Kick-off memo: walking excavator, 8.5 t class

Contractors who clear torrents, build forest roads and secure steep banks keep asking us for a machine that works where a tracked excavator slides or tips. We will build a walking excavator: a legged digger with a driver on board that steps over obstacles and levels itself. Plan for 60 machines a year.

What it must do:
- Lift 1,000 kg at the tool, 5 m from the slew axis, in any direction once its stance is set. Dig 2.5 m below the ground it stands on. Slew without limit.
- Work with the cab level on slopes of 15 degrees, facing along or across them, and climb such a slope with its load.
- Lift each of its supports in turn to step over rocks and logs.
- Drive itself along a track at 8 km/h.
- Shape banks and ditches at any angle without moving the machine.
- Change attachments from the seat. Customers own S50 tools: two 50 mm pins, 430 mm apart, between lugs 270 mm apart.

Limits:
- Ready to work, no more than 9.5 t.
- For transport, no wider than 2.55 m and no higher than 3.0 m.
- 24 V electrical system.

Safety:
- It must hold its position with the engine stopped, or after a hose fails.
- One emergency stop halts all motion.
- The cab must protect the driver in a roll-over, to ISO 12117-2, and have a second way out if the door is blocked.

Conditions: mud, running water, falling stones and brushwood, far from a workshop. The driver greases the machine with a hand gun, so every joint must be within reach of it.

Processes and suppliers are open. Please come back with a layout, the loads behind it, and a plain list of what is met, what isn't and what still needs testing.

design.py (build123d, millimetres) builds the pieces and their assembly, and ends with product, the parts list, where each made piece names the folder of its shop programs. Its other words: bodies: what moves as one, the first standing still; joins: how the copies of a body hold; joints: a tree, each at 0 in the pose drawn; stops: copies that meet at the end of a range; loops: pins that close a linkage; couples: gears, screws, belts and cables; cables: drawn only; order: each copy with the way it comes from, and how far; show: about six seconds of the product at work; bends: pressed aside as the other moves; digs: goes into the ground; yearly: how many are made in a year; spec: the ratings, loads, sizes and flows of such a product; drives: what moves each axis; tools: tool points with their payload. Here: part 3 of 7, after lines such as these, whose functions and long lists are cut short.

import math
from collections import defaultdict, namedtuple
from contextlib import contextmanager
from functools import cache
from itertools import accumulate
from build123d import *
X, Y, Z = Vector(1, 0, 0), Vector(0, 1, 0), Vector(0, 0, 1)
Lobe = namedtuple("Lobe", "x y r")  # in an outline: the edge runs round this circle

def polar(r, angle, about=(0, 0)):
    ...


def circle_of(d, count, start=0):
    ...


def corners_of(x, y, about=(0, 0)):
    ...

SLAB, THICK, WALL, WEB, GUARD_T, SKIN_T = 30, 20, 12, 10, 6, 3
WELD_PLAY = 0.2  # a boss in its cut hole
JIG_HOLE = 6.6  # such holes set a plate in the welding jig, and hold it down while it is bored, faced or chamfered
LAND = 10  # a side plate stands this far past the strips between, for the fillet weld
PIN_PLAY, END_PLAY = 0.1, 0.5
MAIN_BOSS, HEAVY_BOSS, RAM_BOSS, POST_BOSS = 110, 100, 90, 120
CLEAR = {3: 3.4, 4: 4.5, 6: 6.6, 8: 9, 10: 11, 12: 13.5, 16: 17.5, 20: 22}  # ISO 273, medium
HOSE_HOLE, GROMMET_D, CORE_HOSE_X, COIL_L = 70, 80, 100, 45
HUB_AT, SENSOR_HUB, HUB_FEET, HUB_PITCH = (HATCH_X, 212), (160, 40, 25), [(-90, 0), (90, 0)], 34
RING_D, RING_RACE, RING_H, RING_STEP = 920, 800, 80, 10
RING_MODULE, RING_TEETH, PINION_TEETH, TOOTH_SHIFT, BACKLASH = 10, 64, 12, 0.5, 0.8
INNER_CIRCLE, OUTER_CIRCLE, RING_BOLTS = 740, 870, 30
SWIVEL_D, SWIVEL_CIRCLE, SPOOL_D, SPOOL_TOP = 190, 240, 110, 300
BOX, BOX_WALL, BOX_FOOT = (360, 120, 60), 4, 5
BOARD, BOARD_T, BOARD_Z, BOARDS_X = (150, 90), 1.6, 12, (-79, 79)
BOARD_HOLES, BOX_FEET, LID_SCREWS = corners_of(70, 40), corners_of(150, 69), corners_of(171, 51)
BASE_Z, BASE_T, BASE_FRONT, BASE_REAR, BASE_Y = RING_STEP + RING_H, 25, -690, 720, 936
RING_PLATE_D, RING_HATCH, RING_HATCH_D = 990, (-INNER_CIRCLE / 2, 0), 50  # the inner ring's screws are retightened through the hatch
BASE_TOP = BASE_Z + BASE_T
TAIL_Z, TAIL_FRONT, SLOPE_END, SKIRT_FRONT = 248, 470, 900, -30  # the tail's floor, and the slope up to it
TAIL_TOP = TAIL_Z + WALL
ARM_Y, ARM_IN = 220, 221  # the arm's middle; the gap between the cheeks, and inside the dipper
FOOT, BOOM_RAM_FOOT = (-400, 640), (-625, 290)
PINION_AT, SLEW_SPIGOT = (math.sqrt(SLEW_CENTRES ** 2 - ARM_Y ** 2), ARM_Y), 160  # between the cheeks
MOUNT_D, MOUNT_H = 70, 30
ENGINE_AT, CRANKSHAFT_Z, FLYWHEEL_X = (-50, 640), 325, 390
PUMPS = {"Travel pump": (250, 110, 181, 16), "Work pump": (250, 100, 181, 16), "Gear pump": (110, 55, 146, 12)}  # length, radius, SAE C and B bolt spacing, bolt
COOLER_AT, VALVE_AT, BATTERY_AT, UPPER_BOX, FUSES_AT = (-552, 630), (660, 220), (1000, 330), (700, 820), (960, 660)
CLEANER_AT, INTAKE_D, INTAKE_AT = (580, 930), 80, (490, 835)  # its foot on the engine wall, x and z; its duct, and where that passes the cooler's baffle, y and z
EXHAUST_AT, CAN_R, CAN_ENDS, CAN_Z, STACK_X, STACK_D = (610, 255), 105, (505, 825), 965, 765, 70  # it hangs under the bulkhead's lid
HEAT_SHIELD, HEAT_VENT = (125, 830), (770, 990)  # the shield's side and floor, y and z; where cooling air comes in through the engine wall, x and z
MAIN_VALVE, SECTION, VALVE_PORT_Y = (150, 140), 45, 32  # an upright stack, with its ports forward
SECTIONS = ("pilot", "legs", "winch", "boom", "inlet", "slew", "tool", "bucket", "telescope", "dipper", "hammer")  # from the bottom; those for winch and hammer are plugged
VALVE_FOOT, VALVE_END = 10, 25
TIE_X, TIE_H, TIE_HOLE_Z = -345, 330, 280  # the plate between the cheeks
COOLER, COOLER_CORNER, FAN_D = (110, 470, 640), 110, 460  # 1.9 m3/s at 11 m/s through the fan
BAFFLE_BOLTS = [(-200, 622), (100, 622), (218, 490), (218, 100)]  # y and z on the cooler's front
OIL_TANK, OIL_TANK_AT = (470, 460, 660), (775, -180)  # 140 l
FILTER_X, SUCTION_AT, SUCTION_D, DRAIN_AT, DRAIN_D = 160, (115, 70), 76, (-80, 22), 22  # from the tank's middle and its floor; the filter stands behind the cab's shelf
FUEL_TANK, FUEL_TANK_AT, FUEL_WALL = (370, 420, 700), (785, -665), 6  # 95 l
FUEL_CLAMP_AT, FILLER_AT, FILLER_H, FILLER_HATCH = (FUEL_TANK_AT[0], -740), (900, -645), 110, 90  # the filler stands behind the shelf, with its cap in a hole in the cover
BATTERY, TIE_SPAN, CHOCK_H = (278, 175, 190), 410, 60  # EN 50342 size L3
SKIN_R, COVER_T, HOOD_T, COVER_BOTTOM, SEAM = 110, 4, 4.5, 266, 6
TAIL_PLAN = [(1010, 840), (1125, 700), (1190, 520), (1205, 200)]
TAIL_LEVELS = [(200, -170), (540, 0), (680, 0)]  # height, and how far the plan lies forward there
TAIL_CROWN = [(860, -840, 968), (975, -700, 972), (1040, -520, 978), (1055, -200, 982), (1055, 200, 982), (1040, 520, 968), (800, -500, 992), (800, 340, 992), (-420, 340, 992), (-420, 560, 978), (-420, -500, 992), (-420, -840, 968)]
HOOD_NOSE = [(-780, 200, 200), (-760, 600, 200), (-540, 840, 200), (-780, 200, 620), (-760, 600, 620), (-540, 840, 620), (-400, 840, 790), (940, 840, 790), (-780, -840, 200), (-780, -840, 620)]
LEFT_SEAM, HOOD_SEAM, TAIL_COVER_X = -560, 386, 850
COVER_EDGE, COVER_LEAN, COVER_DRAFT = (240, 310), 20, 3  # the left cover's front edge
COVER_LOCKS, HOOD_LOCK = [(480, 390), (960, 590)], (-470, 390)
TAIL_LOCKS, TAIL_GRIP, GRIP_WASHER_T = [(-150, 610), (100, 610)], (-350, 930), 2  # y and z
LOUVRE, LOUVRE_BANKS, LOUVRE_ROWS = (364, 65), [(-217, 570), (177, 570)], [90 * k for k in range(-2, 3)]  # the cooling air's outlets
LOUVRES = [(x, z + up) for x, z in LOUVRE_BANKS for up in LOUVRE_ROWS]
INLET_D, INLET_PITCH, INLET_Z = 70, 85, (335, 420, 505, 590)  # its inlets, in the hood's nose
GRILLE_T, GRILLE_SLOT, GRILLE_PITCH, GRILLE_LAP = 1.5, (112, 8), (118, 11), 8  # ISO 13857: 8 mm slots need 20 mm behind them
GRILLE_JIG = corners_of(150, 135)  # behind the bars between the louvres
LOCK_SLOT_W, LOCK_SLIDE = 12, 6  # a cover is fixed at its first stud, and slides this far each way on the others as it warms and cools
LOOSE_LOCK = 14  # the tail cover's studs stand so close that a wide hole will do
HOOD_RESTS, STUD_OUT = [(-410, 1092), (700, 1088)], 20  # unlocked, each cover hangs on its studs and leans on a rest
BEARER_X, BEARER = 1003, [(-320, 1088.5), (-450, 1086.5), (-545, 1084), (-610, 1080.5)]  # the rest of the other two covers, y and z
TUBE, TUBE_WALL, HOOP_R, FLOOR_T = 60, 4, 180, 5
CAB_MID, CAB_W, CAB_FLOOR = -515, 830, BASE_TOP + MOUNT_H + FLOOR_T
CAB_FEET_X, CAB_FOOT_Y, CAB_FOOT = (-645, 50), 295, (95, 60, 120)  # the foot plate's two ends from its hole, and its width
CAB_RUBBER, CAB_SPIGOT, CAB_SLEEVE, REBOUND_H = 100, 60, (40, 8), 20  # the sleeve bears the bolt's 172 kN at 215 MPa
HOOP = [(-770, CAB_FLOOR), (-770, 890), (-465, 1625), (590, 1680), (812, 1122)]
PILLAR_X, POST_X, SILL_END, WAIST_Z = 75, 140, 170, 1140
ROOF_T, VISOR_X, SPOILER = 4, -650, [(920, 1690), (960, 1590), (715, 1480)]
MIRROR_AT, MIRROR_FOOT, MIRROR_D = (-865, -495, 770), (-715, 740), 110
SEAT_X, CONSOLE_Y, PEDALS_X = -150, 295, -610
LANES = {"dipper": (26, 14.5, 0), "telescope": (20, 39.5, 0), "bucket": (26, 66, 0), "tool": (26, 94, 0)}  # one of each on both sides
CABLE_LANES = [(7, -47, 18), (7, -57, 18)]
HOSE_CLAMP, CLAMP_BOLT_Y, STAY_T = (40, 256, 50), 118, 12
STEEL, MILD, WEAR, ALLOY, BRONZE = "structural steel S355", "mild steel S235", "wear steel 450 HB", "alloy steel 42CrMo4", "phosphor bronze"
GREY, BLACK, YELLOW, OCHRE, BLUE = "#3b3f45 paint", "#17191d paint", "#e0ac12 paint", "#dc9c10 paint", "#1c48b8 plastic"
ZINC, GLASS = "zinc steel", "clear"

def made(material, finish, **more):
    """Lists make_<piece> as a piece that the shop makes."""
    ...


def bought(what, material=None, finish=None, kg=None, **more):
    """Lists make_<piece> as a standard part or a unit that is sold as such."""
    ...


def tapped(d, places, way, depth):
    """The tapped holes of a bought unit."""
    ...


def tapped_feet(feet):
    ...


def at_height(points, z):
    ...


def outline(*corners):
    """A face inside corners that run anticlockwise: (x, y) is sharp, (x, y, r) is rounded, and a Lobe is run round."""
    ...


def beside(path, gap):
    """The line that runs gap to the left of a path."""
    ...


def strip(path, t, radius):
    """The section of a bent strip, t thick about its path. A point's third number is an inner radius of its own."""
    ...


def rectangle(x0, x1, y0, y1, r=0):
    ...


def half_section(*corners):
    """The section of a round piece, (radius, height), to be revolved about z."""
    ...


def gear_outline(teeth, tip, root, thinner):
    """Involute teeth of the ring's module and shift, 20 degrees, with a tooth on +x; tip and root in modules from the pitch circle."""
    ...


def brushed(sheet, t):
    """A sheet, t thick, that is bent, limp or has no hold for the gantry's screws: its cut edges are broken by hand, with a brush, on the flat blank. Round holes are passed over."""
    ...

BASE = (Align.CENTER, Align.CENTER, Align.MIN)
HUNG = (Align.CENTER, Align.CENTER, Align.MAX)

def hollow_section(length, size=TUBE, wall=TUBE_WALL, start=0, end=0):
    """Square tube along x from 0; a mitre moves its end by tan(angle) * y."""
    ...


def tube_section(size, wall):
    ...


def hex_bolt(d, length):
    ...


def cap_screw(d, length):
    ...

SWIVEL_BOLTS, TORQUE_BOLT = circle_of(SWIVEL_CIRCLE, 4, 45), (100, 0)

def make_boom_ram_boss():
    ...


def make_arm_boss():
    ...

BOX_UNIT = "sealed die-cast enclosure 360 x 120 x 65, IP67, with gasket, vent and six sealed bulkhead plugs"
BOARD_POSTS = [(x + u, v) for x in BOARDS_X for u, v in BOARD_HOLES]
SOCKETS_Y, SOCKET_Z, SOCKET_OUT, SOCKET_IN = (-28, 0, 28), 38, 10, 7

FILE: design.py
@bought(BOX_UNIT, "aluminium", "#8a8e94 paint", 1.3, threads=tapped(3, at_height(BOARD_POSTS, BOARD_Z), -Z, 9) + tapped(6, at_height(LID_SCREWS, BOX[2]), -Z, 14))
def make_controller_box():
    length, width, height = BOX
    with BuildPart() as part:
        extrude(rectangle(-length / 2, length / 2, -width / 2, width / 2, 9), height)
        extrude(Pos(0, 0, BOX_WALL) * rectangle(BOX_WALL - length / 2, length / 2 - BOX_WALL, BOX_WALL - width / 2, width / 2 - BOX_WALL, 5), height, mode=Mode.SUBTRACT)
        with Locations(*LID_SCREWS):
            Cylinder(7, height, align=BASE)
        with Locations(*BOARD_POSTS):
            Cylinder(4, BOARD_Z, align=BASE)
        with GridLocations(2 * BOX_FEET[-1][0], 0, 2, 1):
            Box(24, 2 * BOX_FEET[-1][1] + 18, BOX_FOOT, align=BASE)
        with Locations(*BOX_FEET):
            Hole(CLEAR[6] / 2)
        with Locations(*at_height(BOARD_POSTS, BOARD_Z)):
            Cylinder(3 / 2, 9, align=HUNG, mode=Mode.SUBTRACT)
        with Locations(*at_height(LID_SCREWS, height)):
            Hole(6 / 2, 14)
        with Locations(*[Plane((s * (length / 2 - SOCKET_IN), y, SOCKET_Z), z_dir=X * s) for y in SOCKETS_Y for s in (-1, 1)]):
            Cylinder(11, SOCKET_IN + SOCKET_OUT, align=BASE)
    return part.part


@bought(BOX_UNIT + ": lid", "aluminium", "#8a8e94 paint", 0.5)
def make_controller_lid():
    with BuildPart() as part:
        extrude(rectangle(-BOX[0] / 2, BOX[0] / 2, -BOX[1] / 2, BOX[1] / 2, 9), BOX_FOOT)
        with Locations(*LID_SCREWS):
            Hole(CLEAR[6] / 2)
    return part.part


@made("FR4", "green")
def make_driver_board():
    """A CAN node with twelve half bridges for valve coils, each with its current measured, and proof against shorts."""
    with BuildPart() as part:
        Box(*BOARD, BOARD_T, align=BASE)
        with Locations(*BOARD_HOLES):
            Hole(3.2 / 2)
    return part.part


@bought("sensor junction box IP67, 24 V and CAN in, four 5-pin M12 outlets (24 V, 0 V, CAN H, CAN L, screen), each fused at 2 A", "polyamide", "black plastic", 0.25)
def make_sensor_hub():
    with BuildPart() as part:
        Box(2 * HUB_FEET[-1][0] + 20, SENSOR_HUB[1] - 10, BOX_FOOT, align=BASE)
        with Locations(*HUB_FEET):
            Hole(CLEAR[6] / 2)
        Box(*SENSOR_HUB, align=BASE)
        with GridLocations(HUB_PITCH, 0, 4, 1):
            Cylinder(8, SENSOR_HUB[2] + SOCKET_OUT, align=BASE)
    return part.part


@bought("ISO4762 M3x8")
def make_board_screw():
    return cap_screw(3, 8)


@bought("ISO4762 M6x16")
def make_box_screw():
    return cap_screw(6, 16)


# ---------------------------------------------------------------- upper frame

CHEEK_AT = (ARM_IN + THICK) / 2
RING_HOLES = circle_of(OUTER_CIRCLE, RING_BOLTS)
SLEW_FEET = [polar(130, side + 18 * k) for side in (0, 180) for k in range(-2, 3)]  # five screws each side of the gearbox, where the cheeks leave room
SLEW_DOWELS, DOWEL_D, DOWEL_L, DOWEL_GRIP = [(60, 85), (-60, -85)], 14, 40, 0.02  # they take the reversing torque
PLATE_JIG = circle_of(INNER_CIRCLE, 8, 22.5)
ENGINE_FEET, COOLER_FEET, VALVE_FEET = corners_of(215, 195), corners_of(105, 200, (20, 0)), corners_of(100, 50)
CAB_FEET = [(x, CAB_MID + s * CAB_FOOT_Y) for x in CAB_FEET_X for s in (-1, 1)]
EARTH_BOLTS = {"engine": (330, 470), "battery": (825, 400)}
TANK_FEET = corners_of(OIL_TANK[0] / 2 + 25, OIL_TANK[1] / 2 - 60)
TIES = [(0, -TIE_SPAN / 2), (0, TIE_SPAN / 2)]
WALL_Y = HOOD_SEAM - GUARD_T / 2
WALL_BOLTS, FUSE_FEET = corners_of(70, 45), [(0, -85), (0, 85)]
SLOPE = Vector(SLOPE_END - BASE_REAR, 0, TAIL_Z - BASE_TOP)
LID_Z, PIPE_HOLE, HEATER_HOLE = 1098, (320, 930), (285, 765)


def tapped_places(inside):
    """The threads for engine, cooler and cab that lie inside the ring plate, or those outside it."""
    places = [*[(12, ENGINE_AT[0] + x, ENGINE_AT[1] + y) for x, y in ENGINE_FEET], *[(12, COOLER_AT[0] + x, COOLER_AT[1] + y) for x, y in COOLER_FEET],
              *[(20, x, y) for x, y in CAB_FEET], (12, *EARTH_BOLTS["engine"])]
    return [(d, (x, y)) for d, x, y in places if (math.hypot(x, y) < RING_PLATE_D / 2) == inside]


@made(STEEL, GREY)
def make_base_plate():
    with BuildPart() as part:
        extrude(outline((BASE_FRONT, -BASE_Y, 40), (BASE_REAR, -BASE_Y), (BASE_REAR, BASE_Y), (-570, BASE_Y, 100), (BASE_FRONT, 800, 100)), BASE_T / 2, both=True)
        Hole((RING_PLATE_D + WELD_PLAY) / 2)
        for d, at in tapped_places(inside=False):
            with Locations(at):
                Hole(d / 2)
    return part.part


RING_PILOT = RING_D + 2 * PIN_PLAY


@made(STEEL, GREY)
def make_ring_plate():
    """Let into the base plate, with its top on z = 0. The ring's seat, its pilot and the slew drive's are cut in one setting, after welding."""
    with BuildPart() as part:
        Cylinder(RING_PLATE_D / 2, SLAB, align=HUNG)
        with BuildSketch(Plane.XY.offset(-BASE_T)):
            Circle(RING_PILOT / 2)
            Circle(RING_RACE / 2 - 2, mode=Mode.SUBTRACT)
        extrude(amount=BASE_T - SLAB, mode=Mode.SUBTRACT)
        Hole(SPOOL_D / 2 + 10)
        with Locations(TORQUE_BOLT):
            Hole(CLEAR[16] / 2)
        with Locations(RING_HATCH):
            Hole(RING_HATCH_D / 2)
        with Locations(PINION_AT):
            Hole(SLEW_SPIGOT / 2)
            with Locations(*SLEW_FEET):
                Hole(16 / 2)
            with Locations(*SLEW_DOWELS):
                Hole(DOWEL_D / 2)
        with Locations(*RING_HOLES):
            Hole(16 / 2)
        for d, at in tapped_places(inside=True):
            with Locations(at):
                Hole(d / 2)
        with Locations(*PLATE_JIG):
            Hole(JIG_HOLE / 2)
    return part.part


@bought("blanking plug for a 50 mm hole", "rubber EPDM", "black rubber", 0.04)
def make_hatch_plug():
    with BuildPart() as part:
        revolve(half_section((0, -15), (RING_HATCH_D / 2 - 1, -15), (RING_HATCH_D / 2 + 0.4, -12), (RING_HATCH_D / 2 + 0.4, 0), (30, 0), (30, 4), (0, 4)), Axis.Z)
    return part.part


@made(STEEL, GREY)
def make_boom_cheek():
    with BuildPart() as part:
        extrude(outline((BASE_FRONT + 30, BASE_TOP), (TAIL_FRONT, BASE_TOP), (TAIL_FRONT, TAIL_Z), (50, 330, 400), Lobe(*FOOT, 105), Lobe(*BOOM_RAM_FOOT, 85)), THICK / 2, both=True)
        with Locations(FOOT):
            Hole((MAIN_BOSS + WELD_PLAY) / 2)
        with Locations(BOOM_RAM_FOOT):
            Hole((HEAVY_BOSS + WELD_PLAY) / 2)
    return part.part


@made(STEEL, GREY, folder="arm_boss")
def make_foot_boss():
    return make_arm_boss()


@made(STEEL, GREY, folder="boom_ram_boss")
def make_foot_ram_boss():
    return make_boom_ram_boss()


@made(STEEL, GREY)
def make_cheek_tie():
    with BuildPart() as part:
        Box(ARM_IN, TIE_H, THICK)
        with Locations((0, TIE_HOLE_Z - BASE_TOP - TIE_H / 2)):
            Hole(GROMMET_D / 2)
    return part.part


@made(STEEL, GREY)
def make_tail_beam():
    with BuildPart() as part:
        Box(2 * BASE_Y, TAIL_Z - BASE_TOP, WEB)
    return part.part


@cache
def tail_slope_blank():
    with BuildPart() as part:
        Box(2 * BASE_Y, round(SLOPE.length) - 7, GUARD_T)
    return part.part


@made(STEEL, GREY)
def make_tail_slope():
    return brushed(tail_slope_blank(), GUARD_T)


@made(STEEL, GREY)
def make_tail_floor():
    edge = [(SLOPE_END, BASE_Y), (1075, 745, 150), (1160, 530, 150), (1175, 200, 300)]
    with BuildPart() as part:
        extrude(outline((TAIL_FRONT, BASE_Y), (TAIL_FRONT, -BASE_Y), *[(c[0], -c[1], *c[2:]) for c in edge], *reversed(edge)), WALL / 2, both=True)
        for at, feet, d in ((OIL_TANK_AT, TANK_FEET, 12), (VALVE_AT, VALVE_FEET, 12), (UPPER_BOX, BOX_FEET, 6), (FUSES_AT, FUSE_FEET, 6), (BATTERY_AT, TIES, 10), (FUEL_CLAMP_AT, [(y, x) for x, y in TIES], 10),
                            (EARTH_BOLTS["battery"], [(0, 0)], 12)):
            with Locations(at), Locations(*feet):
                Hole(d / 2)
    return part.part


@made(STEEL, "#4a4e54 paint")
def make_skirt():
    """Its two ears stand inside the cover and take the cover's studs."""
    low, high = COVER_LOCKS
    with BuildPart() as part:
        extrude(outline((SKIRT_FRONT, BASE_Z), (BASE_REAR - 25, BASE_Z, 40), (SLOPE_END, TAIL_Z - 8), (SLOPE_END, TAIL_TOP), (860, TAIL_TOP + 5), Lobe(*high, 30), (740, TAIL_TOP, 25),
                        (low[0] + 45, TAIL_TOP, 25), Lobe(*low, 30), (low[0] - 45, TAIL_TOP, 25), (SKIRT_FRONT, TAIL_TOP, 10)), WEB / 2, both=True)
        with Locations(*COVER_LOCKS):
            Hole(10 / 2)
    return part.part


@made(STEEL, GREY)
def make_hood_post():
    with BuildPart() as part:
        extrude(outline((-45, BASE_Z - HOOD_LOCK[1]), (45, BASE_Z - HOOD_LOCK[1]), Lobe(0, 0, 30)), WEB / 2, both=True)
        Hole(10 / 2)
    return part.part


TAIL_FACE = TAIL_PLAN[-1][0] + SKIN_R - COVER_T

@made(STEEL, GREY)
def make_tail_post():
    z = TAIL_LOCKS[0][1]
    with BuildPart() as part:
        extrude(outline((1070, TAIL_TOP), (1165, TAIL_TOP), (TAIL_FACE, z - 40), (TAIL_FACE, z + 25), (TAIL_FACE - 55, z + 25, 15)), THICK / 2, both=True)
        with Locations(Plane((TAIL_FACE, z, 0), z_dir=X)):
            Hole(10 / 2, 22)
    return part.part


@cache
def engine_wall_blank():
    with BuildPart() as part:
        extrude(outline((BASE_FRONT, BASE_TOP), (TAIL_FRONT, BASE_TOP), (TAIL_FRONT, TAIL_TOP), (TAIL_COVER_X - SEAM, TAIL_TOP), (TAIL_COVER_X - SEAM, LID_Z), (-465, LID_Z, SKIN_R), (-878, 668, SKIN_R), (-878, COVER_BOTTOM)), GUARD_T / 2, both=True)
        with Locations(FOOT, BOOM_RAM_FOOT, (VALVE_AT[0], 470), (425, 790), PIPE_HOLE):
            Hole(65)
        with Locations(HEATER_HOLE, HEAT_VENT):
            Hole(40)
        with Locations(CLEANER_AT), Locations(*WALL_BOLTS):
            Hole(CLEAR[12] / 2)
        extrude(rectangle(-840, -660, 400, 680, 30), GUARD_T, both=True, mode=Mode.SUBTRACT)  # lets air to the cooler
    return part.part


@made(MILD, GREY)
def make_engine_wall():
    return brushed(engine_wall_blank(), GUARD_T)


@made(MILD, GREY)
def make_hood_rest():
    with BuildPart() as part:
        extrude(outline((0, -50), (45, -12, 5), (45, 0, 5), (0, 0)), GUARD_T / 2, both=True)
    return part.part


BULKHEAD_Y = (CAB_MID + CAB_W / 2 + 10, WALL_Y - GUARD_T / 2)
BULKHEAD_BACK, LID_UNDER, LID_END = TAIL_FRONT + 10 + ROOF_T / 2, LID_Z - ROOF_T, TAIL_COVER_X - SEAM


@made(MILD, GREY)
def make_tail_bulkhead():
    """Bent: the front wall and the lid of the room between cab and hood. The window leads to the main valve's ports, and hot air leaves round the stack."""
    x, z, y, gap = BULKHEAD_BACK - ROOF_T / 2, LID_Z - ROOF_T / 2, EXHAUST_AT[1], STACK_D / 2 + 10
    with BuildPart() as part:
        extrude(Plane.XZ.offset(-BULKHEAD_Y[1]) * strip([(x, TAIL_TOP), (x, z), (LID_END, z)], ROOF_T, 2 * ROOF_T), BULKHEAD_Y[1] - BULKHEAD_Y[0], dir=-Y)
        extrude(Pos(0, 0, z) * rectangle(STACK_X - gap, LID_END + 2 * gap, y - gap, y + gap, gap - 5), ROOF_T, both=True, mode=Mode.SUBTRACT)
        with Locations((*EXHAUST_AT, LID_Z)), Locations(*WALL_BOLTS):
            Hole(CLEAR[12] / 2, 2 * ROOF_T)
        extrude(Plane.YZ * rectangle(-40, 340, TAIL_TOP + 15, HEAT_SHIELD[1] - 50, 30), 600, dir=X, mode=Mode.SUBTRACT)
        with Locations(along_x(x, y, CAN_Z)):
            Cylinder(50, 4 * ROOF_T, mode=Mode.SUBTRACT)
    return part.part


@made(MILD, GREY)
def make_heat_shield():
    """With bulkhead and engine wall it boxes the exhaust in, against heat and spraying oil."""
    y, z = HEAT_SHIELD
    with BuildPart() as part:
        extrude(Plane.YZ.offset(BULKHEAD_BACK) * strip([(y, LID_UNDER), (y, z), (BULKHEAD_Y[1], z)], SKIN_T, SKIN_T), LID_END - BULKHEAD_BACK, dir=X)
        chamfer(part.edges().filter_by(Axis.Y).group_by(Axis.Z)[-1].sort_by(Axis.X)[0], 2 * ROOF_T)  # room for the bulkhead's bend
    return part.part


def clamp_stay(reach):
    """Under a hose clamp; it reaches so far to +y."""
    with BuildPart() as part:
        extrude(rectangle(-HOSE_CLAMP[0] / 2, HOSE_CLAMP[0] / 2, -HOSE_CLAMP[1] / 2 - 2, reach), STAY_T / 2, both=True)
        with GridLocations(0, 2 * CLAMP_BOLT_Y, 1, 2):
            Hole(8 / 2)
    return part.part


@made(STEEL, GREY)
def make_wall_stay():
    return clamp_stay(BULKHEAD_Y[1] - ARM_Y)


@made(STEEL, YELLOW)
def make_boom_stay():
    return clamp_stay(HOSE_CLAMP[1] / 2 + 2)


@bought("multi-line hose clamp, two shells with a steel cover plate, for eight hoses and two cables", "polypropylene and steel", "black plastic", 0.6)
def make_hose_clamp():
    """About the row's middle; the hoses run along x."""
    lanes = [(d, s * y, z) for d, y, z in LANES.values() for s in (-1, 1)] + CABLE_LANES
    with BuildPart() as part:
        Box(*HOSE_CLAMP)
        for d, y, z in lanes:
            with Locations(along_x(0, y, z)):
                Hole(d / 2)
        with GridLocations(0, 2 * CLAMP_BOLT_Y, 1, 2):
            Hole(CLEAR[8] / 2)
    return part.part


@bought("ISO4017 M8x60")
def make_clamp_bolt():
    return hex_bolt(8, 60)


SLEW_DRIVE = "slew drive 8 kN m: axial piston motor, planetary gearbox 25:1, wet disc brake with its own release port, case-hardened pinion"


@bought(SLEW_DRIVE, "cast iron", BLACK, 62)
def make_slew_gearbox():
    """Its flange lies on z = 0."""
    spigot = (SLEW_SPIGOT - PIN_PLAY) / 2
    with BuildPart() as part:
        extrude(rectangle(-150, 150, -100, 100, 25), 25)
        revolve(half_section((35.05, -30), (spigot, -30), (spigot, 10), (85, 10), (85, 90), (102, 110), (102, 260), (90, 270), (90, 320), (65, 330), (65, 450, 15), (0, 450), (0, 100), (35.05, 100)), Axis.Z)
        with Locations((75, 0, 400)):
            Box(60, 110, 80)  # relief valves
        with Locations((0, 0, 100)):
            Cylinder(35.05, 130, align=HUNG, mode=Mode.SUBTRACT)
        with Locations(*SLEW_FEET):
            Hole(CLEAR[16] / 2)
        with Locations(*at_height(SLEW_DOWELS, 25)):
            Hole(DOWEL_D / 2 + DOWEL_GRIP, 25)
    return part.part


@bought("hardened dowel pin ISO 8734, 14 m6 x 40", "steel, hardened", "steel", 0.048)
def make_slew_dowel():
    with BuildPart() as part:
        Cylinder((DOWEL_D + DOWEL_GRIP) / 2, DOWEL_L)
        chamfer(part.edges().filter_by(GeomType.CIRCLE), 1)
    return part.part


@bought(SLEW_DRIVE, "case-hardening steel 16MnCr5", "steel", 11)
def make_slew_pinion():
    with BuildPart() as part:
        extrude(Pos(0, 0, 6 - BASE_TOP) * gear_outline(PINION_TEETH, 0.9 + TOOTH_SHIFT, 1.25 - TOOTH_SHIFT, BACKLASH / 2), RING_H - 8, dir=Z)
        with Locations((0, 0, 99.5)):
            Cylinder(35, 150, align=HUNG)
    return part.part




@bought("rubber-metal mount 70 x 30, M12 stud and M12 nut", "steel and rubber NR, bonded", "black rubber", 0.45,
        threads=[*tapped(12, [(0, 0, MOUNT_H)], -Z, 22), {"male": True, "d": 12, "pitch": 1.75, "from": [0, 0, 0], "to": [0, 0, -20]}])
def make_mount():
    with BuildPart() as part:
        Cylinder(MOUNT_D / 2, MOUNT_H, align=BASE)
        Cylinder(12 / 2, 20, align=HUNG)
        with Locations((0, 0, MOUNT_H)):
            Hole(12 / 2, 22)
    return part.part


def along_x(x, y=0, z=0):
    return Plane((x, y, z), x_dir=Y, z_dir=X)


def pump_ears(piece, x, z=0):
    return [(x, s * PUMPS[piece][2] / 2, z) for s in (-1, 1)]


@bought("four-cylinder diesel engine, 70 kW, 400 N m, SAE 4 housing, with 24 V 4.5 kW starter, 55 A alternator and closed belt guard", "cast iron", "#55595f paint", 330,
        threads=tapped(16, pump_ears("Travel pump", FLYWHEEL_X, CRANKSHAFT_Z), -X, 30))
def make_engine():
    """It stands on z = 0, with the crankshaft along x."""
    with BuildPart() as part:
        extrude(Plane.YZ * outline((-85, 15, 20), (85, 15, 20), (130, 210), (130, 400), (100, 450), (100, 650), (80, 655), (75, 715, 25), (-75, 715, 25), (-80, 655), (-100, 650), (-100, 450), (-130, 400), (-130, 210)), 280, both=True)
        with Locations(along_x(275, 0, CRANKSHAFT_Z)):
            Cylinder(200, FLYWHEEL_X - 275, align=BASE)  # flywheel housing
        extrude(Plane.YZ.offset(-275) * outline(Lobe(0, CRANKSHAFT_Z, 85), Lobe(160, 500, 72), Lobe(0, 520, 85)), 28, dir=-X)  # the belt guard
        with Locations(along_x(-200, 160, 500)):
            Cylinder(68, 170)  # alternator
        with Locations(along_x(165, -165, 330)):
            Cylinder(48, 230)  # starter
        with Locations(along_x(0, -125, 590), along_x(0, 120, 610)):
            Cylinder(38, 460)  # manifolds
        with Locations(along_x(180, -160, 650)):
            Cylinder(62, 130)  # turbocharger
        with Locations((20, 165, 330), (130, 165, 330)):
            Cylinder(45, 150)  # oil and fuel filters
        for x, y in ENGINE_FEET:
            foot = [(100, 130), (140, 0), (235, 0), (235, 8), (158, 8), (126, 215)]
            extrude(Plane.YZ.offset(x) * outline(*(foot if y > 0 else [(-u, v) for u, v in reversed(foot)])), 40, both=True)
        with Locations(*at_height(ENGINE_FEET, 8)):
            Hole(CLEAR[12] / 2, 10)
        with Locations(*[along_x(*at) for at in pump_ears("Travel pump", FLYWHEEL_X, CRANKSHAFT_Z)]):
            Hole(16 / 2, 30)
    return part.part


PUMP_FLANGE = {16: 20, 12: 10}


def pump(piece, behind=None):
    """Along x from its two-bolt flange; behind: the pump that its through-drive carries."""
    length, r, span, d = PUMPS[piece]
    with BuildPart() as part:
        extrude(Plane.YZ * outline(Lobe(-span / 2, 0, 22), Lobe(0, 0, span / 2 - 18), Lobe(span / 2, 0, 22), Lobe(0, 0, span / 2 - 18)), PUMP_FLANGE[d], dir=X)
        with Locations(along_x(0)):
            Cylinder(span / 2 - 24, length, align=BASE)
        if behind:
            extrude(Plane.YZ.offset(95) * rectangle(-r, r, 15 - r, r - 15, 35), length - 95, dir=X)
            with Locations((150, 0, r)):
                Box(90, 100, 60)  # the swash plate's controller
            with Locations(*[along_x(*at) for at in pump_ears(behind, length)]):
                Hole(PUMPS[behind][3] / 2, 30)
        with Locations(*[along_x(*at) for at in pump_ears(piece, PUMP_FLANGE[d])]):
            Hole(CLEAR[d] / 2, 25)
    return part.part


@bought("variable axial piston pump, closed circuit, 140 l/min, 400 bar, SAE C, 24 V control", "cast iron", BLACK, 44, threads=tapped(16, pump_ears("Work pump", PUMPS["Travel pump"][0]), -X, 30))
def make_travel_pump():
    return pump("Travel pump", "Work pump")


@bought("variable axial piston pump, load sensing with torque limiter, 190 l/min, 280 bar, SAE C", "cast iron", BLACK, 41, threads=tapped(12, pump_ears("Gear pump", PUMPS["Work pump"][0]), -X, 30))
def make_work_pump():
    return pump("Work pump", "Gear pump")


@bought("gear pump for fan and pilot oil, 45 l/min, SAE B", "aluminium", "aluminium", 6)
def make_gear_pump():
    return pump("Gear pump")


COOLER_FOOT, FAN_Z = 8, 320


@bought("three-circuit cooler for 85 kW, with hydraulic fan and guard", "aluminium", "#2a2b2e paint", 62, threads=tapped(8, [(-COOLER[0] / 2, y, z) for y, z in BAFFLE_BOLTS], X, 20))
def make_cooler():
    depth, half, height = COOLER[0], COOLER[1] / 2, COOLER[2]
    with BuildPart() as part:
        extrude(rectangle(COOLER_FEET[0][0] - 20, COOLER_FEET[-1][0] + 20, 15 - half, half - 15), COOLER_FOOT)
        with Locations(*COOLER_FEET):
            Hole(CLEAR[12] / 2)
        extrude(Plane.YZ * outline((-half, 0), (half, 0), (half, height - COOLER_CORNER), (half - COOLER_CORNER, height), (-half, height)), depth / 2, both=True)
        with Locations(along_x(depth / 2, 0, FAN_Z)):
            Cylinder(FAN_D / 2, 50, align=BASE)  # the fan's guard
            Cylinder(45, 110, align=BASE)  # its motor
        with Locations((-depth / 2, -15, 290)), GridLocations(0, 44, 1, 9):
            Box(12, 30, 500, mode=Mode.SUBTRACT)
        with Locations(*[Plane((-depth / 2, y, z), z_dir=-X) for y, z in BAFFLE_BOLTS]):
            Hole(8 / 2, 20)
    return part.part


@made(MILD, GREY)
def make_cooler_baffle():
    """It closes the room between cooler and hood, so that no hot air comes round again. Its x and y are the upper frame's y and z."""
    wall, side, top = HOOD_SEAM + 2, COOLER_AT[1] + COOLER[1] / 2 - 30, BASE_TOP + COOLER[2] - 30
    hood = [(905, COVER_BOTTOM), (905, 625, 60), (826, 736), (776, 786), (697, 843), (598, 912, 60), (499, 921), (wall, 928)]
    with BuildPart() as part:
        extrude(outline((wall, top), (side - COOLER_CORNER + 18, top), (side, top - COOLER_CORNER + 18), (side, BASE_TOP + 25), (880, BASE_TOP + 25), *hood), SKIN_T / 2, both=True)
        with Locations((COOLER_AT[1], BASE_TOP)), Locations(*BAFFLE_BOLTS):
            Hole(CLEAR[8] / 2)
        with Locations(INTAKE_AT):
            Hole(INTAKE_D / 2)  # the engine breathes from the cold side
    return part.part


def wall_foot(depth):
    with BuildPart() as foot:
        Box(180, 130, depth, align=BASE)
        with Locations(*WALL_BOLTS):
            Hole(12 / 2, 22)
    return foot.part


@bought("dry air cleaner, 6 m3/min, with bracket", "glass-filled polyamide", "black plastic", 5, threads=tapped(12, at_height(WALL_BOLTS, 0), Z, 22))
def make_air_cleaner():
    """Its foot lies on z = 0."""
    with BuildPart() as part:
        add(wall_foot(40))
        with Locations(along_x(60, 60, 125)):
            Cylinder(100, 380)
            Cylinder(40, 460)
        with Locations(along_x(-50, 20, 245)):
            Cylinder(INTAKE_D / 2 + 2, 160)  # its inlet
    return part.part


@bought("exhaust catalyst and particle filter, insulated, with bracket, end shield and stack", "stainless steel", "stainless steel", 24,
        threads=tapped(12, [(EXHAUST_AT[0] + x, EXHAUST_AT[1] + y, LID_UNDER) for x, y in WALL_BOLTS], -Z, 22))
def make_exhaust():
    """In the upper frame's coordinates."""
    (front, rear), y, (side, floor) = CAN_ENDS, EXHAUST_AT[1], HEAT_SHIELD
    with BuildPart() as part:
        with Locations(Plane((*EXHAUST_AT, LID_UNDER), x_dir=X, z_dir=-Z)):
            add(wall_foot(60))
        with Locations(along_x(front, y, CAN_Z)):
            Cylinder(CAN_R, rear - front, align=BASE)
            Cylinder(30, LID_END - front, align=BASE)
        extrude(Plane.YZ.offset(LID_END) * rectangle(side + 4, BULKHEAD_Y[1] - 2, floor + 4, LID_UNDER - 5, 5), 2, dir=-X)  # the end shield
        with Locations((STACK_X, y, CAN_Z)):
            Cylinder(STACK_D / 2, 265, align=BASE)
            with Locations((0, 0, 265)):
                Hole(STACK_D / 2 - 2, 150)
    return part.part


def section_z(name):
    """The height of a section's middle over the main valve's foot."""
    return VALVE_FOOT + (SECTIONS.index(name) + 0.5) * SECTION


@bought("main valve, 190 l/min: 9 load-sensing proportional sections of 45 mm, middle inlet, and a pilot plate with two brake release valves, 24 V coils", "cast iron", "blackened steel", 72)
def make_main_valve():
    with BuildPart() as part:
        Box(2 * VALVE_FEET[-1][0] + 36, MAIN_VALVE[1], VALVE_FOOT, align=BASE)
        Box(*MAIN_VALVE, VALVE_FOOT + len(SECTIONS) * SECTION + VALVE_END, align=BASE)
        with Locations(*[Plane(Z * section_z(name), z_dir=Y) for name in SECTIONS if name != "inlet"]):
            Cylinder(17, MAIN_VALVE[1] + 2 * COIL_L)  # coils
        with Locations(*at_height(VALVE_FEET, VALVE_FOOT)):
            Hole(CLEAR[12] / 2, VALVE_FOOT)
    return part.part


FILTER_D, FILTER_BOLTS, TANK_TOP = 130, circle_of(170, 2, 90), TAIL_TOP + GUARD_T + OIL_TANK[2] + WALL
FILTER_INLET = Plane((*polar(80, 135), 45), z_dir=polar(1, 135))


@made(MILD, GREY)
def make_tank_floor():
    with BuildPart() as part:
        extrude(rectangle(-OIL_TANK[0] / 2 - 40, OIL_TANK[0] / 2 + 40, -OIL_TANK[1] / 2 - LAND, OIL_TANK[1] / 2 + LAND, 10), GUARD_T / 2, both=True)
        with Locations(*TANK_FEET):
            Hole(CLEAR[12] / 2)
    return part.part


@made(MILD, GREY)
def make_tank_wall():
    """Two of the oil tank's four sides."""
    x, y = (OIL_TANK[0] - SKIN_T) / 2, (OIL_TANK[1] - SKIN_T) / 2
    with BuildPart() as part:
        extrude(strip([(x, SKIN_T / 2 - y), (x, y), (-x - SKIN_T / 2, y)], SKIN_T, SKIN_T), OIL_TANK[2], dir=Z)
    return part.part


SUCTION_PORT = Plane((SUCTION_AT[0], OIL_TANK[1] / 2, SUCTION_AT[1]), x_dir=Z, z_dir=Y)
DRAIN_PORT = Plane((OIL_TANK[0] / 2, *DRAIN_AT), x_dir=Z, z_dir=X)


@made(MILD, GREY)
def make_port_wall():
    """The other two, with the pumps' outlet under the oil's level, and the drain."""
    with BuildPart() as part:
        add(make_tank_wall())
        with Locations(SUCTION_PORT):
            Hole(SUCTION_D / 2, 2 * SKIN_T)
        with Locations(DRAIN_PORT):
            Hole(DRAIN_D / 2, 2 * SKIN_T)
    return part.part


ELBOW_OUT, ELBOW_UP, ELBOW_R = 52, 70, 44


@bought("weld-on suction elbow, 76 mm bore, with shut-off flap", "steel", GREY, 2.2)
def make_suction_elbow():
    """Its flange lies on z = 0, and its hose tail points along x."""
    with BuildPart() as part:
        Cylinder(ELBOW_R + 8, 6, align=BASE)
        with Locations((0, 0, ELBOW_OUT)):
            Box(2 * ELBOW_R + 2, 2 * ELBOW_R + 2, 2 * ELBOW_OUT - 12)
        with Locations(along_x(0, 0, ELBOW_OUT)):
            Cylinder(ELBOW_R, ELBOW_UP, align=BASE)
            Cylinder(SUCTION_D / 2 - 0.5, ELBOW_UP, align=BASE, mode=Mode.SUBTRACT)
        Cylinder(SUCTION_D / 2, ELBOW_OUT + SUCTION_D / 2, align=BASE, mode=Mode.SUBTRACT)
    return part.part


@bought("weld-on drain socket G1/2, with plug", "steel", ZINC, 0.15)
def make_drain_socket():
    with BuildPart() as part:
        Cylinder(16, 18, align=BASE)
        with BuildSketch():
            RegularPolygon(22 / 2, 6, major_radius=False)
        extrude(amount=28)
    return part.part


@made(MILD, GREY)
def make_cover_bearer():
    """On the oil tank's lid; the left cover and the tail cover lean on it. Its x and y are the upper frame's y and z."""
    (root, _), (tip, top) = BEARER[0], BEARER[-1]
    edge = OIL_TANK_AT[1] - OIL_TANK[1] / 2
    with BuildPart() as part:
        extrude(outline((edge, TANK_TOP), (root, TANK_TOP), *BEARER, (tip, top - 30, 10), (edge, top - 70, 30)), GUARD_T / 2, both=True)
    return part.part


@made(MILD, GREY)
def make_tank_lid():
    with BuildPart() as part:
        extrude(rectangle(-OIL_TANK[0] / 2 - LAND, OIL_TANK[0] / 2 + LAND, -OIL_TANK[1] / 2 - LAND, OIL_TANK[1] / 2 + LAND, 10), WALL / 2, both=True)
        with Locations((FILTER_X, 0)):
            Hole(FILTER_D / 2 + 1)
            with Locations(*FILTER_BOLTS):
                Hole(12 / 2)
    return part.part


@bought("tank-top return filter, 400 l/min, 10 um, with filler and breather", "aluminium", "aluminium", 7)
def make_oil_filter():
    with BuildPart() as part:
        revolve(half_section((0, -420), (FILTER_D / 2, -420), (FILTER_D / 2, 0), (62, 0), (62, 85, 10), (0, 85)), Axis.Z)
        extrude(outline(Lobe(*FILTER_BOLTS[1], 17), Lobe(0, 0, 75), Lobe(*FILTER_BOLTS[0], 17), Lobe(0, 0, 75)), 10)
        with Locations(FILTER_INLET):
            Cylinder(26, 80, align=HUNG)  # its inlet
        with Locations(*FILTER_BOLTS):
            Hole(CLEAR[12] / 2)
    return part.part


FILLER_D, FILLER_NECK, FILLER_LIP = 60, 50, 3


FUEL_RIBS, RIB_DEPTH, RIB_FLAT, RIB_SLOPE = (230, 470), 15, 30, 20  # two grooves all round keep its sides from bulging


def fuel_body(wall=0):
    length, width, height = FUEL_TANK
    foot = RIB_FLAT / 2 + wall * math.tan(math.radians(RIB_SLOPE / 2))
    top = foot + RIB_DEPTH / math.tan(math.radians(RIB_SLOPE))
    levels = [(wall, 0), *[(z + rise, depth) for z in FUEL_RIBS for rise, depth in ((-top, 0), (-foot, RIB_DEPTH), (foot, RIB_DEPTH), (top, 0))], (height - wall, 0)]
    with BuildPart() as part:
        for z, depth in levels:
            with BuildSketch(Plane.XY.offset(z)):
                RectangleRounded(length - 2 * (wall + depth), width - 2 * (wall + depth), 40 - wall - depth)
        loft(ruled=True)
        ends = part.edges().group_by(Axis.Z)
        fillet(ends[0] + ends[-1], 30 - wall)
    return part.part


@made("HDPE", "black plastic")
def make_fuel_tank():
    with BuildPart() as part:
        add(fuel_body())
        add(fuel_body(FUEL_WALL), mode=Mode.SUBTRACT)
        with Locations(Vector(*FILLER_AT, FUEL_TANK[2]) - Vector(*FUEL_TANK_AT)):
            Hole(FILLER_D / 2, 20)
    return part.part


@bought("fuel tank grommet for a 60 mm hole and a 50 mm neck", "rubber NBR", "black rubber", 0.02)
def make_filler_grommet():
    """The neck squeezes its wall by 15 %. The tank's top lies on z = 0."""
    bore, seat, lip, under = FILLER_NECK / 2 - 0.5, FILLER_D / 2 + 0.4, FILLER_D / 2 + 5, -FUEL_WALL - 0.5
    with BuildPart() as part:
        revolve(half_section((bore, under - FILLER_LIP), (seat, under - FILLER_LIP), (lip - 2, under), (seat, under), (seat, 0), (lip, 0), (lip, FILLER_LIP), (bore, FILLER_LIP)), Axis.Z)
    return part.part


@bought("push-in fuel filler neck with cap, pick-up and level sender", "polyamide", "black plastic", 0.4)
def make_fuel_filler():
    r, barb = FILLER_NECK / 2, -FUEL_WALL - 2 * FILLER_LIP - 1
    with BuildPart() as part:
        revolve(half_section((0, -600), (6, -600), (6, barb - 10), (r - 2, barb - 10), (r + 1, barb), (r, barb), (r, 0), (36, 0), (36, 5), (r + 5, 10), (r + 5, FILLER_H - 35), (40, FILLER_H - 35), (40, FILLER_H, 6), (0, FILLER_H)), Axis.Z)
        with Locations((0, -18, FILLER_H), (0, 18, FILLER_H)):
            Box(36, 20, 44, mode=Mode.SUBTRACT)  # the cap's sunk grip
    return part.part


@bought("starter battery 12 V 70 Ah, size L3", "polypropylene and lead", "black plastic", 18)
def make_battery():
    with BuildPart() as part:
        Box(*BATTERY, align=BASE)
        with Locations((0, BATTERY[1] / 2 - 30, BATTERY[2])), GridLocations(BATTERY[0] - 56, 0, 2, 1):
            Cylinder(9, 18, align=BASE)
    return part.part


@bought("sealed fuse box 24 V with 150 A battery isolator, 40 A safety relay and blade fuses", "polyamide", "black plastic", 1.4)
def make_fuse_box():
    with BuildPart() as part:
        Box(40, 190, BOX_FOOT, align=BASE)
        extrude(rectangle(-55, 55, -70, 70, 10), 70)
        with Locations(*FUSE_FEET):
            Hole(CLEAR[6] / 2)
    return part.part


@made(MILD, GREY)
def make_chock():
    """Stands on its edge against the fuel tank or the batteries."""
    with BuildPart() as part:
        extrude(outline((-50, 0), (50, 0), (50, CHOCK_H, 15), (-50, CHOCK_H, 15)), GUARD_T / 2, both=True)
    return part.part


@made(STEEL, ZINC)
def make_clamp_bar():
    with BuildPart() as part:
        extrude(rectangle(-20, 20, -TIE_SPAN / 2 - 20, TIE_SPAN / 2 + 20, 10), WEB / 2, both=True)
        with Locations(*TIES):
            Hole(CLEAR[10] / 2)
    return part.part


TIE_THREAD = 30
TIE_L = {"Battery tie": BATTERY[2] + 40, "Tank tie": FUEL_TANK[2] + 40}


def tie_rod(piece):
    with BuildPart() as part:
        Cylinder(10 / 2, TIE_L[piece], align=BASE)
    return part.part


def threaded_rod(piece):
    return bought(f"double-ended stud M10 x {TIE_L[piece]}", "steel", ZINC, TIE_L[piece] / 2000, threads=[{"male": True, "d": 10, "pitch": 1.5, "from": [0, 0, z], "to": [0, 0, z + TIE_THREAD]} for z in (0, TIE_L[piece] - TIE_THREAD)])


@threaded_rod("Battery tie")
def make_battery_tie():
    return tie_rod("Battery tie")


@threaded_rod("Tank tie")
def make_tank_tie():
    return tie_rod("Tank tie")


@bought("ISO4032 M10")
def make_tie_nut():
    with BuildPart() as part:
        with BuildSketch():
            RegularPolygon(16 / 2, 6, major_radius=False)
        extrude(amount=8.4)
        Hole(10 / 2)
    return part.part


@bought("ISO4017 M12x20")
def make_foot_bolt():
    return hex_bolt(12, 20)


# ---------------------------------------------------------------- covers, in the upper frame's coordinates


@cache
def skin(wall=0):
    """The blue body, as one solid, wall under its outer face."""
    corners = [(x + ahead, s * y, z) for x, y in TAIL_PLAN for z, ahead in TAIL_LEVELS for s in (-1, 1)]
    with BuildPart() as part:
        ConvexPolyhedron(corners + TAIL_CROWN + HOOD_NOSE, align=Align.NONE)
        offset(amount=SKIN_R - wall)
    return part.part


@cache
def left_skin(wall=0):
    """The skin behind the left cover's slanted front wall."""
    back = X.rotate(Axis.Z, COVER_DRAFT).rotate(Axis.Y, COVER_LEAN)
    front = Plane((COVER_EDGE[0], -TAIL_PLAN[0][1] - SKIN_R, COVER_EDGE[1]), z_dir=back).offset(wall)
    with BuildPart() as part:
        add(skin(wall))
        split(bisect_by=front)
        fillet([e for e in part.edges() if all(abs(front.to_local_coords(e @ t).Z) < 0.01 for t in (0, 0.5, 1))], 14 - wall)
    return part.part


FAR = 1400
COVER_BOXES = {"Left cover": ((0, -FAR, COVER_BOTTOM), (FAR, LEFT_SEAM, FAR)),
               "Tail cover": ((TAIL_COVER_X, LEFT_SEAM + SEAM, COVER_BOTTOM), (FAR, HOOD_SEAM - SEAM, FAR)),
               "Hood": ((-FAR, HOOD_SEAM + 1, COVER_BOTTOM), (FAR, FAR, FAR))}


def cover(piece, body, wall=COVER_T):
    low, high = map(Vector, COVER_BOXES[piece])
    with BuildPart() as part:
        add(body(COVER_T - wall))
        add(body(COVER_T), mode=Mode.SUBTRACT)
        with Locations((low + high) / 2):
            Box(*(high - low), mode=Mode.INTERSECT)
    return part.part


def side_locks(places, side):
    return [Plane((x, side * (BASE_Y + WEB + (HOOD_T if side > 0 else COVER_T)), z), x_dir=X, z_dir=Y * side) for x, z in places]


LOCK_SEATS = {"Tail cover": [along_x(TAIL_FACE + COVER_T, y, z) for y, z in TAIL_LOCKS], "Left cover": side_locks(COVER_LOCKS, -1), "Hood": side_locks([*COVER_LOCKS, HOOD_LOCK], 1)}


def lock_slots(piece):
    """At each of a cover's studs but the first, a plane whose x points away from that one."""
    first, *others = LOCK_SEATS[piece]
    return [Plane(seat.origin, x_dir=seat.origin - first.origin, z_dir=seat.z_dir) for seat in others]


def on_studs(piece, body, wall=COVER_T):
    """A cover with its round hole and its slots."""
    with BuildPart() as part:
        add(cover(piece, body, wall))
        with Locations(LOCK_SEATS[piece][0]):
            Hole(CLEAR[10] / 2, 2 * COVER_T)
        with BuildSketch(*lock_slots(piece)):
            SlotCenterToCenter(2 * LOCK_SLIDE, LOCK_SLOT_W)
        extrude(amount=-2 * COVER_T, mode=Mode.SUBTRACT)
    return part.part


def on_skin(start, way):
    """A plane that faces outward, where a line from outside meets the skin."""
    at, normal = min(skin().find_intersection_points(Axis(start, way)), key=lambda hit: (hit[0] - Vector(start)).length)
    return Plane(at, z_dir=normal)


@cache
def inlets():
    """Rows of holes in the two flats of the hood's nose."""
    corner = (Vector(*HOOD_NOSE[1][:2]) + Vector(*HOOD_NOSE[2][:2])) / 2
    along = (Vector(*HOOD_NOSE[2][:2]) - corner).normalized()
    places = [(corner + along * (k - 1) * INLET_PITCH, Z.cross(along)) for k in range(3)] + [(Vector(HOOD_NOSE[1][0], HOOD_SEAM + (k + 0.8) * INLET_PITCH), -X) for k in range(2)]
    return [on_skin(at + out * 2 * SKIN_R + Z * z, -out) for at, out in places for z in INLET_Z]


@cache
def grip_seat():
    return on_skin((FAR, *TAIL_GRIP), -X)


@made("ASA", BLUE)
def make_left_cover():
    with BuildPart() as part:
        add(on_studs("Left cover", left_skin))
        with Locations(on_skin((*FILLER_AT, FAR), -Z)):
            Hole(FILLER_HATCH / 2, 4 * COVER_T)
    return part.part


@made("ASA", BLUE)
def make_tail_cover():
    with BuildPart() as part:
        add(cover("Tail cover", skin, COVER_T))
        for seat, d in zip(LOCK_SEATS["Tail cover"], (CLEAR[10], LOOSE_LOCK)):
            with Locations(seat):
                Hole(d / 2, 2 * COVER_T)
        with Locations(grip_seat()):
            Hole(CLEAR[8] / 2, 2 * COVER_T)
    return part.part


@made("ASA", BLUE)
def make_hood():
    with BuildPart() as part:
        add(on_studs("Hood", skin, HOOD_T))
        with BuildSketch(*side_locks(LOUVRES, 1)):
            SlotOverall(*LOUVRE)
        extrude(amount=-2 * COVER_T, mode=Mode.SUBTRACT)
        with Locations(*inlets()):
            Hole(INLET_D / 2, 2 * COVER_T)
    return part.part


@made(MILD, BLACK)
def make_hood_grille():
    """Behind a bank of louvres, on a bead of elastic polyurethane; it keeps fingers and branches out."""
    with BuildPart() as part:  # the 3 mm bead isn't drawn
        with BuildSketch():
            RectangleRounded(LOUVRE[0] + 2 * GRILLE_LAP, 2 * LOUVRE_ROWS[-1] + LOUVRE[1] + 2 * GRILLE_LAP, 25)
            with Locations(*[(0, up) for up in LOUVRE_ROWS]), GridLocations(*GRILLE_PITCH, 3, 6):
                Rectangle(*GRILLE_SLOT, mode=Mode.SUBTRACT)
        extrude(amount=GRILLE_T / 2, both=True)
        with Locations(*GRILLE_JIG):
            Hole(JIG_HOLE / 2)
    return part.part


@bought("knurled cover knob 80 with M10 nut", "polyamide and steel", "black plastic", 0.09, threads=tapped(10, [(0, 0, 0)], Z, 18))
def make_cover_lock():
    with BuildPart() as part:
        revolve(half_section((5, 0), (40, 0), (40, 8, 4), (26, 12), (22, 22, 4), (0, 22), (0, 18), (5, 18)), Axis.Z)
    return part.part


@bought("double-ended stud DIN 938 M10 x 20", "steel", ZINC, 0.015, threads=[{"male": True, "d": 10, "pitch": 1.5, "from": [0, 0, a], "to": [0, 0, b]} for a, b in ((0, -WEB), (3, STUD_OUT))])
def make_cover_stud():
    with BuildPart() as part:
        with Locations((0, 0, STUD_OUT)):
            Cylinder(10 / 2, STUD_OUT + WEB, align=HUNG)
    return part.part


@bought("mushroom grip 63 with M8 nut", "polyamide and steel", "black plastic", 0.06, threads=tapped(8, [(0, 0, 0)], Z, 18))
def make_cover_grip():
    with BuildPart() as part:
        revolve(half_section((4, 0), (18, 0), (13, 22), (31.5, 28, 4), (31.5, 42, 8), (0, 42), (0, 18), (4, 18)), Axis.Z)
    return part.part


@bought("hexagon screw M8 x 16 with a captive large washer, ISO 10644", "steel", ZINC, 0.018, threads=[{"male": True, "d": 8, "pitch": 1.25, "from": [0, 0, 0], "to": [0, 0, GRIP_WASHER_T - 16]}])
def make_grip_screw():
    with BuildPart() as part:
        Cylinder(24 / 2, GRIP_WASHER_T, align=BASE)
        with Locations((0, 0, GRIP_WASHER_T)):
            add(hex_bolt(8, 16))
    return part.part


# ---------------------------------------------------------------- cab
# Tubes and side plates lie in their own x and y as they stand in the side view.

CAB_IN, CAB_SIDE = CAB_W - 2 * TUBE, CAB_W / 2 + SKIN_T
SHELL_LINE = beside(HOOP, TUBE / 2)  # the hoop's outer faces
SILL_TOP, WAIST_UNDER = CAB_FLOOR + TUBE, WAIST_Z - TUBE / 2
LEAN = math.tan(math.radians(COVER_LEAN))


def heading(line, k):
    (x0, z0), (x1, z1) = line[k][:2], line[k + 1][:2]
    return math.degrees(math.atan2(z1 - z0, x1 - x0))


def height_on(line, k, x):
    return line[k][1] + (x - line[k][0]) * math.tan(math.radians(heading(line, k)))


ROOF_LINE = beside(HOOP, (TUBE + ROOF_T) / 2)
ROOF_PATH = [(VISOR_X, height_on(ROOF_LINE, 2, VISOR_X)), ROOF_LINE[3], *SPOILER[:2]]
ROOF_RISE = heading(HOOP, 2)
LAMPS = [(70, -270), (70, 270)]  # along the roof from the visor's edge, and across
REAR_LAMP = 190  # along the spoiler from its root
SEAT_FEET, CONSOLE_FEET, PEDAL_FEET, DISPLAY_FEET = corners_of(150, 130), corners_of(90, 25), [(-45, 0), (45, 0)], [(-25, 0), (25, 0)]
COLUMN_X, COLUMN_FEET = -100, corners_of(30, 25)
CAB_FITTINGS = [("Console column", (COLUMN_X, -CONSOLE_Y), COLUMN_FEET), ("Console", (SEAT_X - 40, CONSOLE_Y), CONSOLE_FEET), ("Seat", (SEAT_X, 0), SEAT_FEET),
                *[("Pedal", (PEDALS_X, k * 140), PEDAL_FEET) for k in (-1, 0, 1)], ("Display", (-540, 305), DISPLAY_FEET)]
CAB_GLAND, CONSOLE_BACK = (70, 190), SEAT_X + 75
BLOWER_AT, BLOWER_BOLTS, HAMMER_AT = (180, 600), corners_of(100, 70), (680, 250)  # across, and up the cab's back; on its shelf
BLOWER, HEATER_HOSE, HEATER_PORTS = (300, 190, 130), 24, [(-120, -25), (-120, 25)]
AIR_DUCT, DEMIST_DUCT, AIR_INLET_Y, HORN_Y = 70, 50, -230, 250


@made(MILD, BLACK)
def make_cab_floor():
    with BuildPart() as part:
        extrude(rectangle(SHELL_LINE[0][0], SILL_END + 10, -CAB_W / 2, CAB_W / 2), FLOOR_T / 2, both=True)
        with Locations((0, -CAB_MID)), Locations(*CAB_FEET):
            Hole(CAB_SPIGOT / 2)
        for _, at, feet in CAB_FITTINGS:
            with Locations(at), Locations(*feet):
                Hole(CLEAR[8] / 2)
        with Locations(CAB_GLAND):
            Hole(25)
    return part.part


# The cab guards the driver in a roll-over, so its mounts are captive: an M20 bolt ties each foot to the upper frame, through the rubber.
@made(STEEL, BLACK)
def make_cab_foot():
    """Welded in the corner of a sill and a cross tube."""
    ahead, behind, width = CAB_FOOT
    with BuildPart() as part:
        extrude(rectangle(-ahead, behind, -width / 2, width / 2), THICK / 2, both=True)
        Hole(CAB_SPIGOT / 2)
    return part.part


SPIGOT_H = FLOOR_T + THICK
SLEEVE_L = MOUNT_H + SPIGOT_H + REBOUND_H


@bought("cab mount 100 x 30 with a 60 mm spigot, 60 Shore", "rubber NR", "black rubber", 0.27)
def make_cab_mount():
    with BuildPart() as part:
        Cylinder(CAB_RUBBER / 2, MOUNT_H, align=BASE)
        Cylinder(CAB_SPIGOT / 2, MOUNT_H + SPIGOT_H, align=BASE)
        Hole(CAB_SLEEVE[0] / 2)
    return part.part


@bought("rebound ring 100 x 22, 60 Shore", "rubber NR", "black rubber", 0.16)
def make_rebound_ring():
    with BuildPart() as part:
        Cylinder(CAB_RUBBER / 2, REBOUND_H + 2, align=BASE)
        Hole(CAB_SLEEVE[0] / 2)
    return part.part


@made(STEEL, ZINC)
def make_mount_sleeve():
    d, wall = CAB_SLEEVE
    with BuildPart() as part:
        Cylinder(d / 2, SLEEVE_L, align=BASE)
        Hole(d / 2 - wall)
    return part.part


@made(STEEL, ZINC)
def make_rebound_washer():
    with BuildPart() as part:
        Cylinder(CAB_RUBBER / 2, WEB)
        Hole(CLEAR[20] / 2)
    return part.part


@bought("ISO4017 M20x110")
def make_cab_bolt():
    return hex_bolt(20, 110)

@made(STEEL, BLACK)
def make_cab_hoop():
    with BuildPart() as part:
        with BuildLine() as path:
            FilletPolyline(*HOOP, radius=HOOP_R)
        sweep(Plane((*HOOP[0], 0), x_dir=X, z_dir=Y) * tube_section(TUBE, TUBE_WALL), path.line)
    return part.part


# length, and the mitres at start and end
CAB_TUBES = {"Cross tube": (CAB_IN, 0, 0), "Sill": (SILL_END - HOOP[0][0] - TUBE / 2, 0, 0),
             "Door pillar": (height_on(beside(HOOP, -TUBE / 2), 2, PILLAR_X) - SILL_TOP, 0, -ROOF_RISE),
             "Rear post": ((WAIST_UNDER - SILL_TOP) * math.hypot(1, LEAN), -COVER_LEAN, -COVER_LEAN),
             "Waist rail": (beside(HOOP, -TUBE / 2)[4][0] + (WAIST_Z - beside(HOOP, -TUBE / 2)[4][1]) / math.tan(math.radians(heading(HOOP, 3))) - PILLAR_X - TUBE / 2, 0, -90 - heading(HOOP, 3))}


def cab_tube(piece):
    length, start, end = CAB_TUBES[piece]
    return hollow_section(length, start=start, end=end)


@made(STEEL, BLACK)
def make_cross_tube():
    return cab_tube("Cross tube")


@made(STEEL, BLACK)
def make_sill():
    return cab_tube("Sill")


@made(STEEL, BLACK)
def make_door_pillar():
    return cab_tube("Door pillar")


@made(STEEL, BLACK)
def make_rear_post():
    return cab_tube("Rear post")


@made(STEEL, BLACK)
def make_waist_rail():
    return cab_tube("Waist rail")


BACK_X = POST_X + (TUBE + SKIN_T) / 2 * math.hypot(1, LEAN)
BACK_UP = Z.rotate(Axis.Y, COVER_LEAN)
BLOWER_SEAT = Plane(Vector(BACK_X, BLOWER_AT[0], SILL_TOP) + BACK_UP * BLOWER_AT[1], x_dir=-Y, z_dir=BACK_UP.cross(Y)).offset(SKIN_T / 2)


@cache
def cab_back_blank():
    z = WAIST_UNDER - SKIN_T / 2
    with BuildPart() as part:
        extrude(Plane.XZ * strip([(BACK_X, SILL_TOP), (BACK_X + (z - SILL_TOP) * LEAN, z), (SHELL_LINE[4][0], z)], SKIN_T, SKIN_T), CAB_W / 2, both=True)
        with Locations(BLOWER_SEAT):
            with Locations(*HEATER_PORTS):
                Hole(HEATER_HOSE / 2 + 3, 2 * SKIN_T)  # the blower's gasket closes them
            with Locations(*BLOWER_BOLTS):
                Hole(CLEAR[8] / 2, 2 * SKIN_T)
        with Locations((*HAMMER_AT, WAIST_UNDER)):
            Hole(CLEAR[8] / 2, 2 * SKIN_T)
    return part.part


@made(MILD, BLACK)
def make_cab_back():
    return brushed(cab_back_blank(), SKIN_T)


@bought("cab blower with 4 kW water heater, valve, gasket and nozzles, 250 m3/h, 24 V 60 W", "polyamide", "black plastic", 4.5, threads=tapped(8, at_height(BLOWER_BOLTS, 0), Z, 20))
def make_blower():
    """It draws only through its duct, from the filter under the spoiler."""
    width, height, depth = BLOWER
    with BuildPart() as part:
        extrude(rectangle(-width / 2, width / 2, -height / 2, height / 2, 20), depth)
        with Locations(*tapped_feet(BLOWER_BOLTS)):
            Hole(8 / 2, 20)
        with Locations(Plane((45, height / 2, depth / 2), x_dir=X, z_dir=Y)), GridLocations(90, 0, 2, 1):
            Hole(30, 20)  # its nozzles
    return part.part


AIR_FILTER, AIR_FILTER_BOLTS = (110, 220, 50), [(0, -90), (0, 90)]


@bought("fresh-air inlet with rain hood, gasket and pollen filter, for a 70 mm duct", "polyamide", "black plastic", 0.6, threads=tapped(8, at_height(AIR_FILTER_BOLTS, 0), Z, 20))
def make_air_inlet():
    """Its gasket lies on z = 0, and it breathes through the slots that face along x, downward."""
    length, width, depth = AIR_FILTER
    with BuildPart() as part:
        extrude(rectangle(-length / 2, length / 2, -width / 2, width / 2, 12), depth)
        with Locations(*tapped_feet(AIR_FILTER_BOLTS)):
            Hole(8 / 2, 20)
        with Locations(*tapped_feet([(0, 0)])):
            Hole(AIR_DUCT / 2, depth - 6)
        with Locations((length / 4, 0, depth / 2)), GridLocations(0, 32, 1, 5):
            Box(length / 2, 26, depth - 16, mode=Mode.SUBTRACT)
    return part.part


DEMISTER = (70, 500, 60)


@bought("demist nozzle 500 mm, for a 50 mm duct", "polyamide", "black plastic", 0.3)
def make_demister():
    """It blows along -x, down the windscreen."""
    with BuildPart() as part:
        Box(*DEMISTER, align=BASE)
        with Locations((-DEMISTER[0] / 2, 0, 14)):
            Box(40, DEMISTER[1] - 20, 10, mode=Mode.SUBTRACT)
    return part.part


@bought("disc horn 24 V 60 W", "steel", BLACK, 0.3, threads=tapped(8, [(0, 0, 0)], -Z, 20))
def make_horn():
    with BuildPart() as part:
        revolve(half_section((0, -50), (45, -50, 6), (45, -28, 6), (16, -22), (16, 0), (0, 0)), Axis.Z)
        Hole(8 / 2, 20)
    return part.part


MIRROR_SEAT = Vector(MIRROR_FOOT[0], -CAB_SIDE, MIRROR_FOOT[1])


@bought("round convex mirror 110, on a stalk with a friction ball joint", "glass and polyamide", "#d8dadc plastic", 0.35, threads=tapped(8, [MIRROR_SEAT], -Y, 20))
def make_mirror():
    """In the cab's coordinates; the driver sees the left rear wheel in it."""
    elbow, glass_face, r = MIRROR_SEAT - Y * 25, Plane(MIRROR_AT, z_dir=(1, 0.3, 0.3)), MIRROR_D / 2
    ball = glass_face.offset(-25).origin
    under = Vector(ball.X, elbow.Y, elbow.Z - 45)
    with BuildPart() as part:
        revolve(glass_face * half_section((0, -48), (r - 25, -48, 20), (r, -14, 20), (r, 0), (r - 4, 0), (r - 4, -4), (0, -4)), Axis(glass_face.origin, glass_face.z_dir))
        for start, end in ((elbow, under), (under, ball)):
            with Locations(Plane(start, z_dir=end - start)):
                Cylinder(6, (end - start).length, align=BASE)
        with Locations(under):
            Sphere(10)
        with Locations(Plane(MIRROR_SEAT, z_dir=-Y)):
            Cylinder(16, 36, align=BASE)
        with Locations(Plane(MIRROR_SEAT, z_dir=Y)):
            Hole(8 / 2, 20)
    return part.part
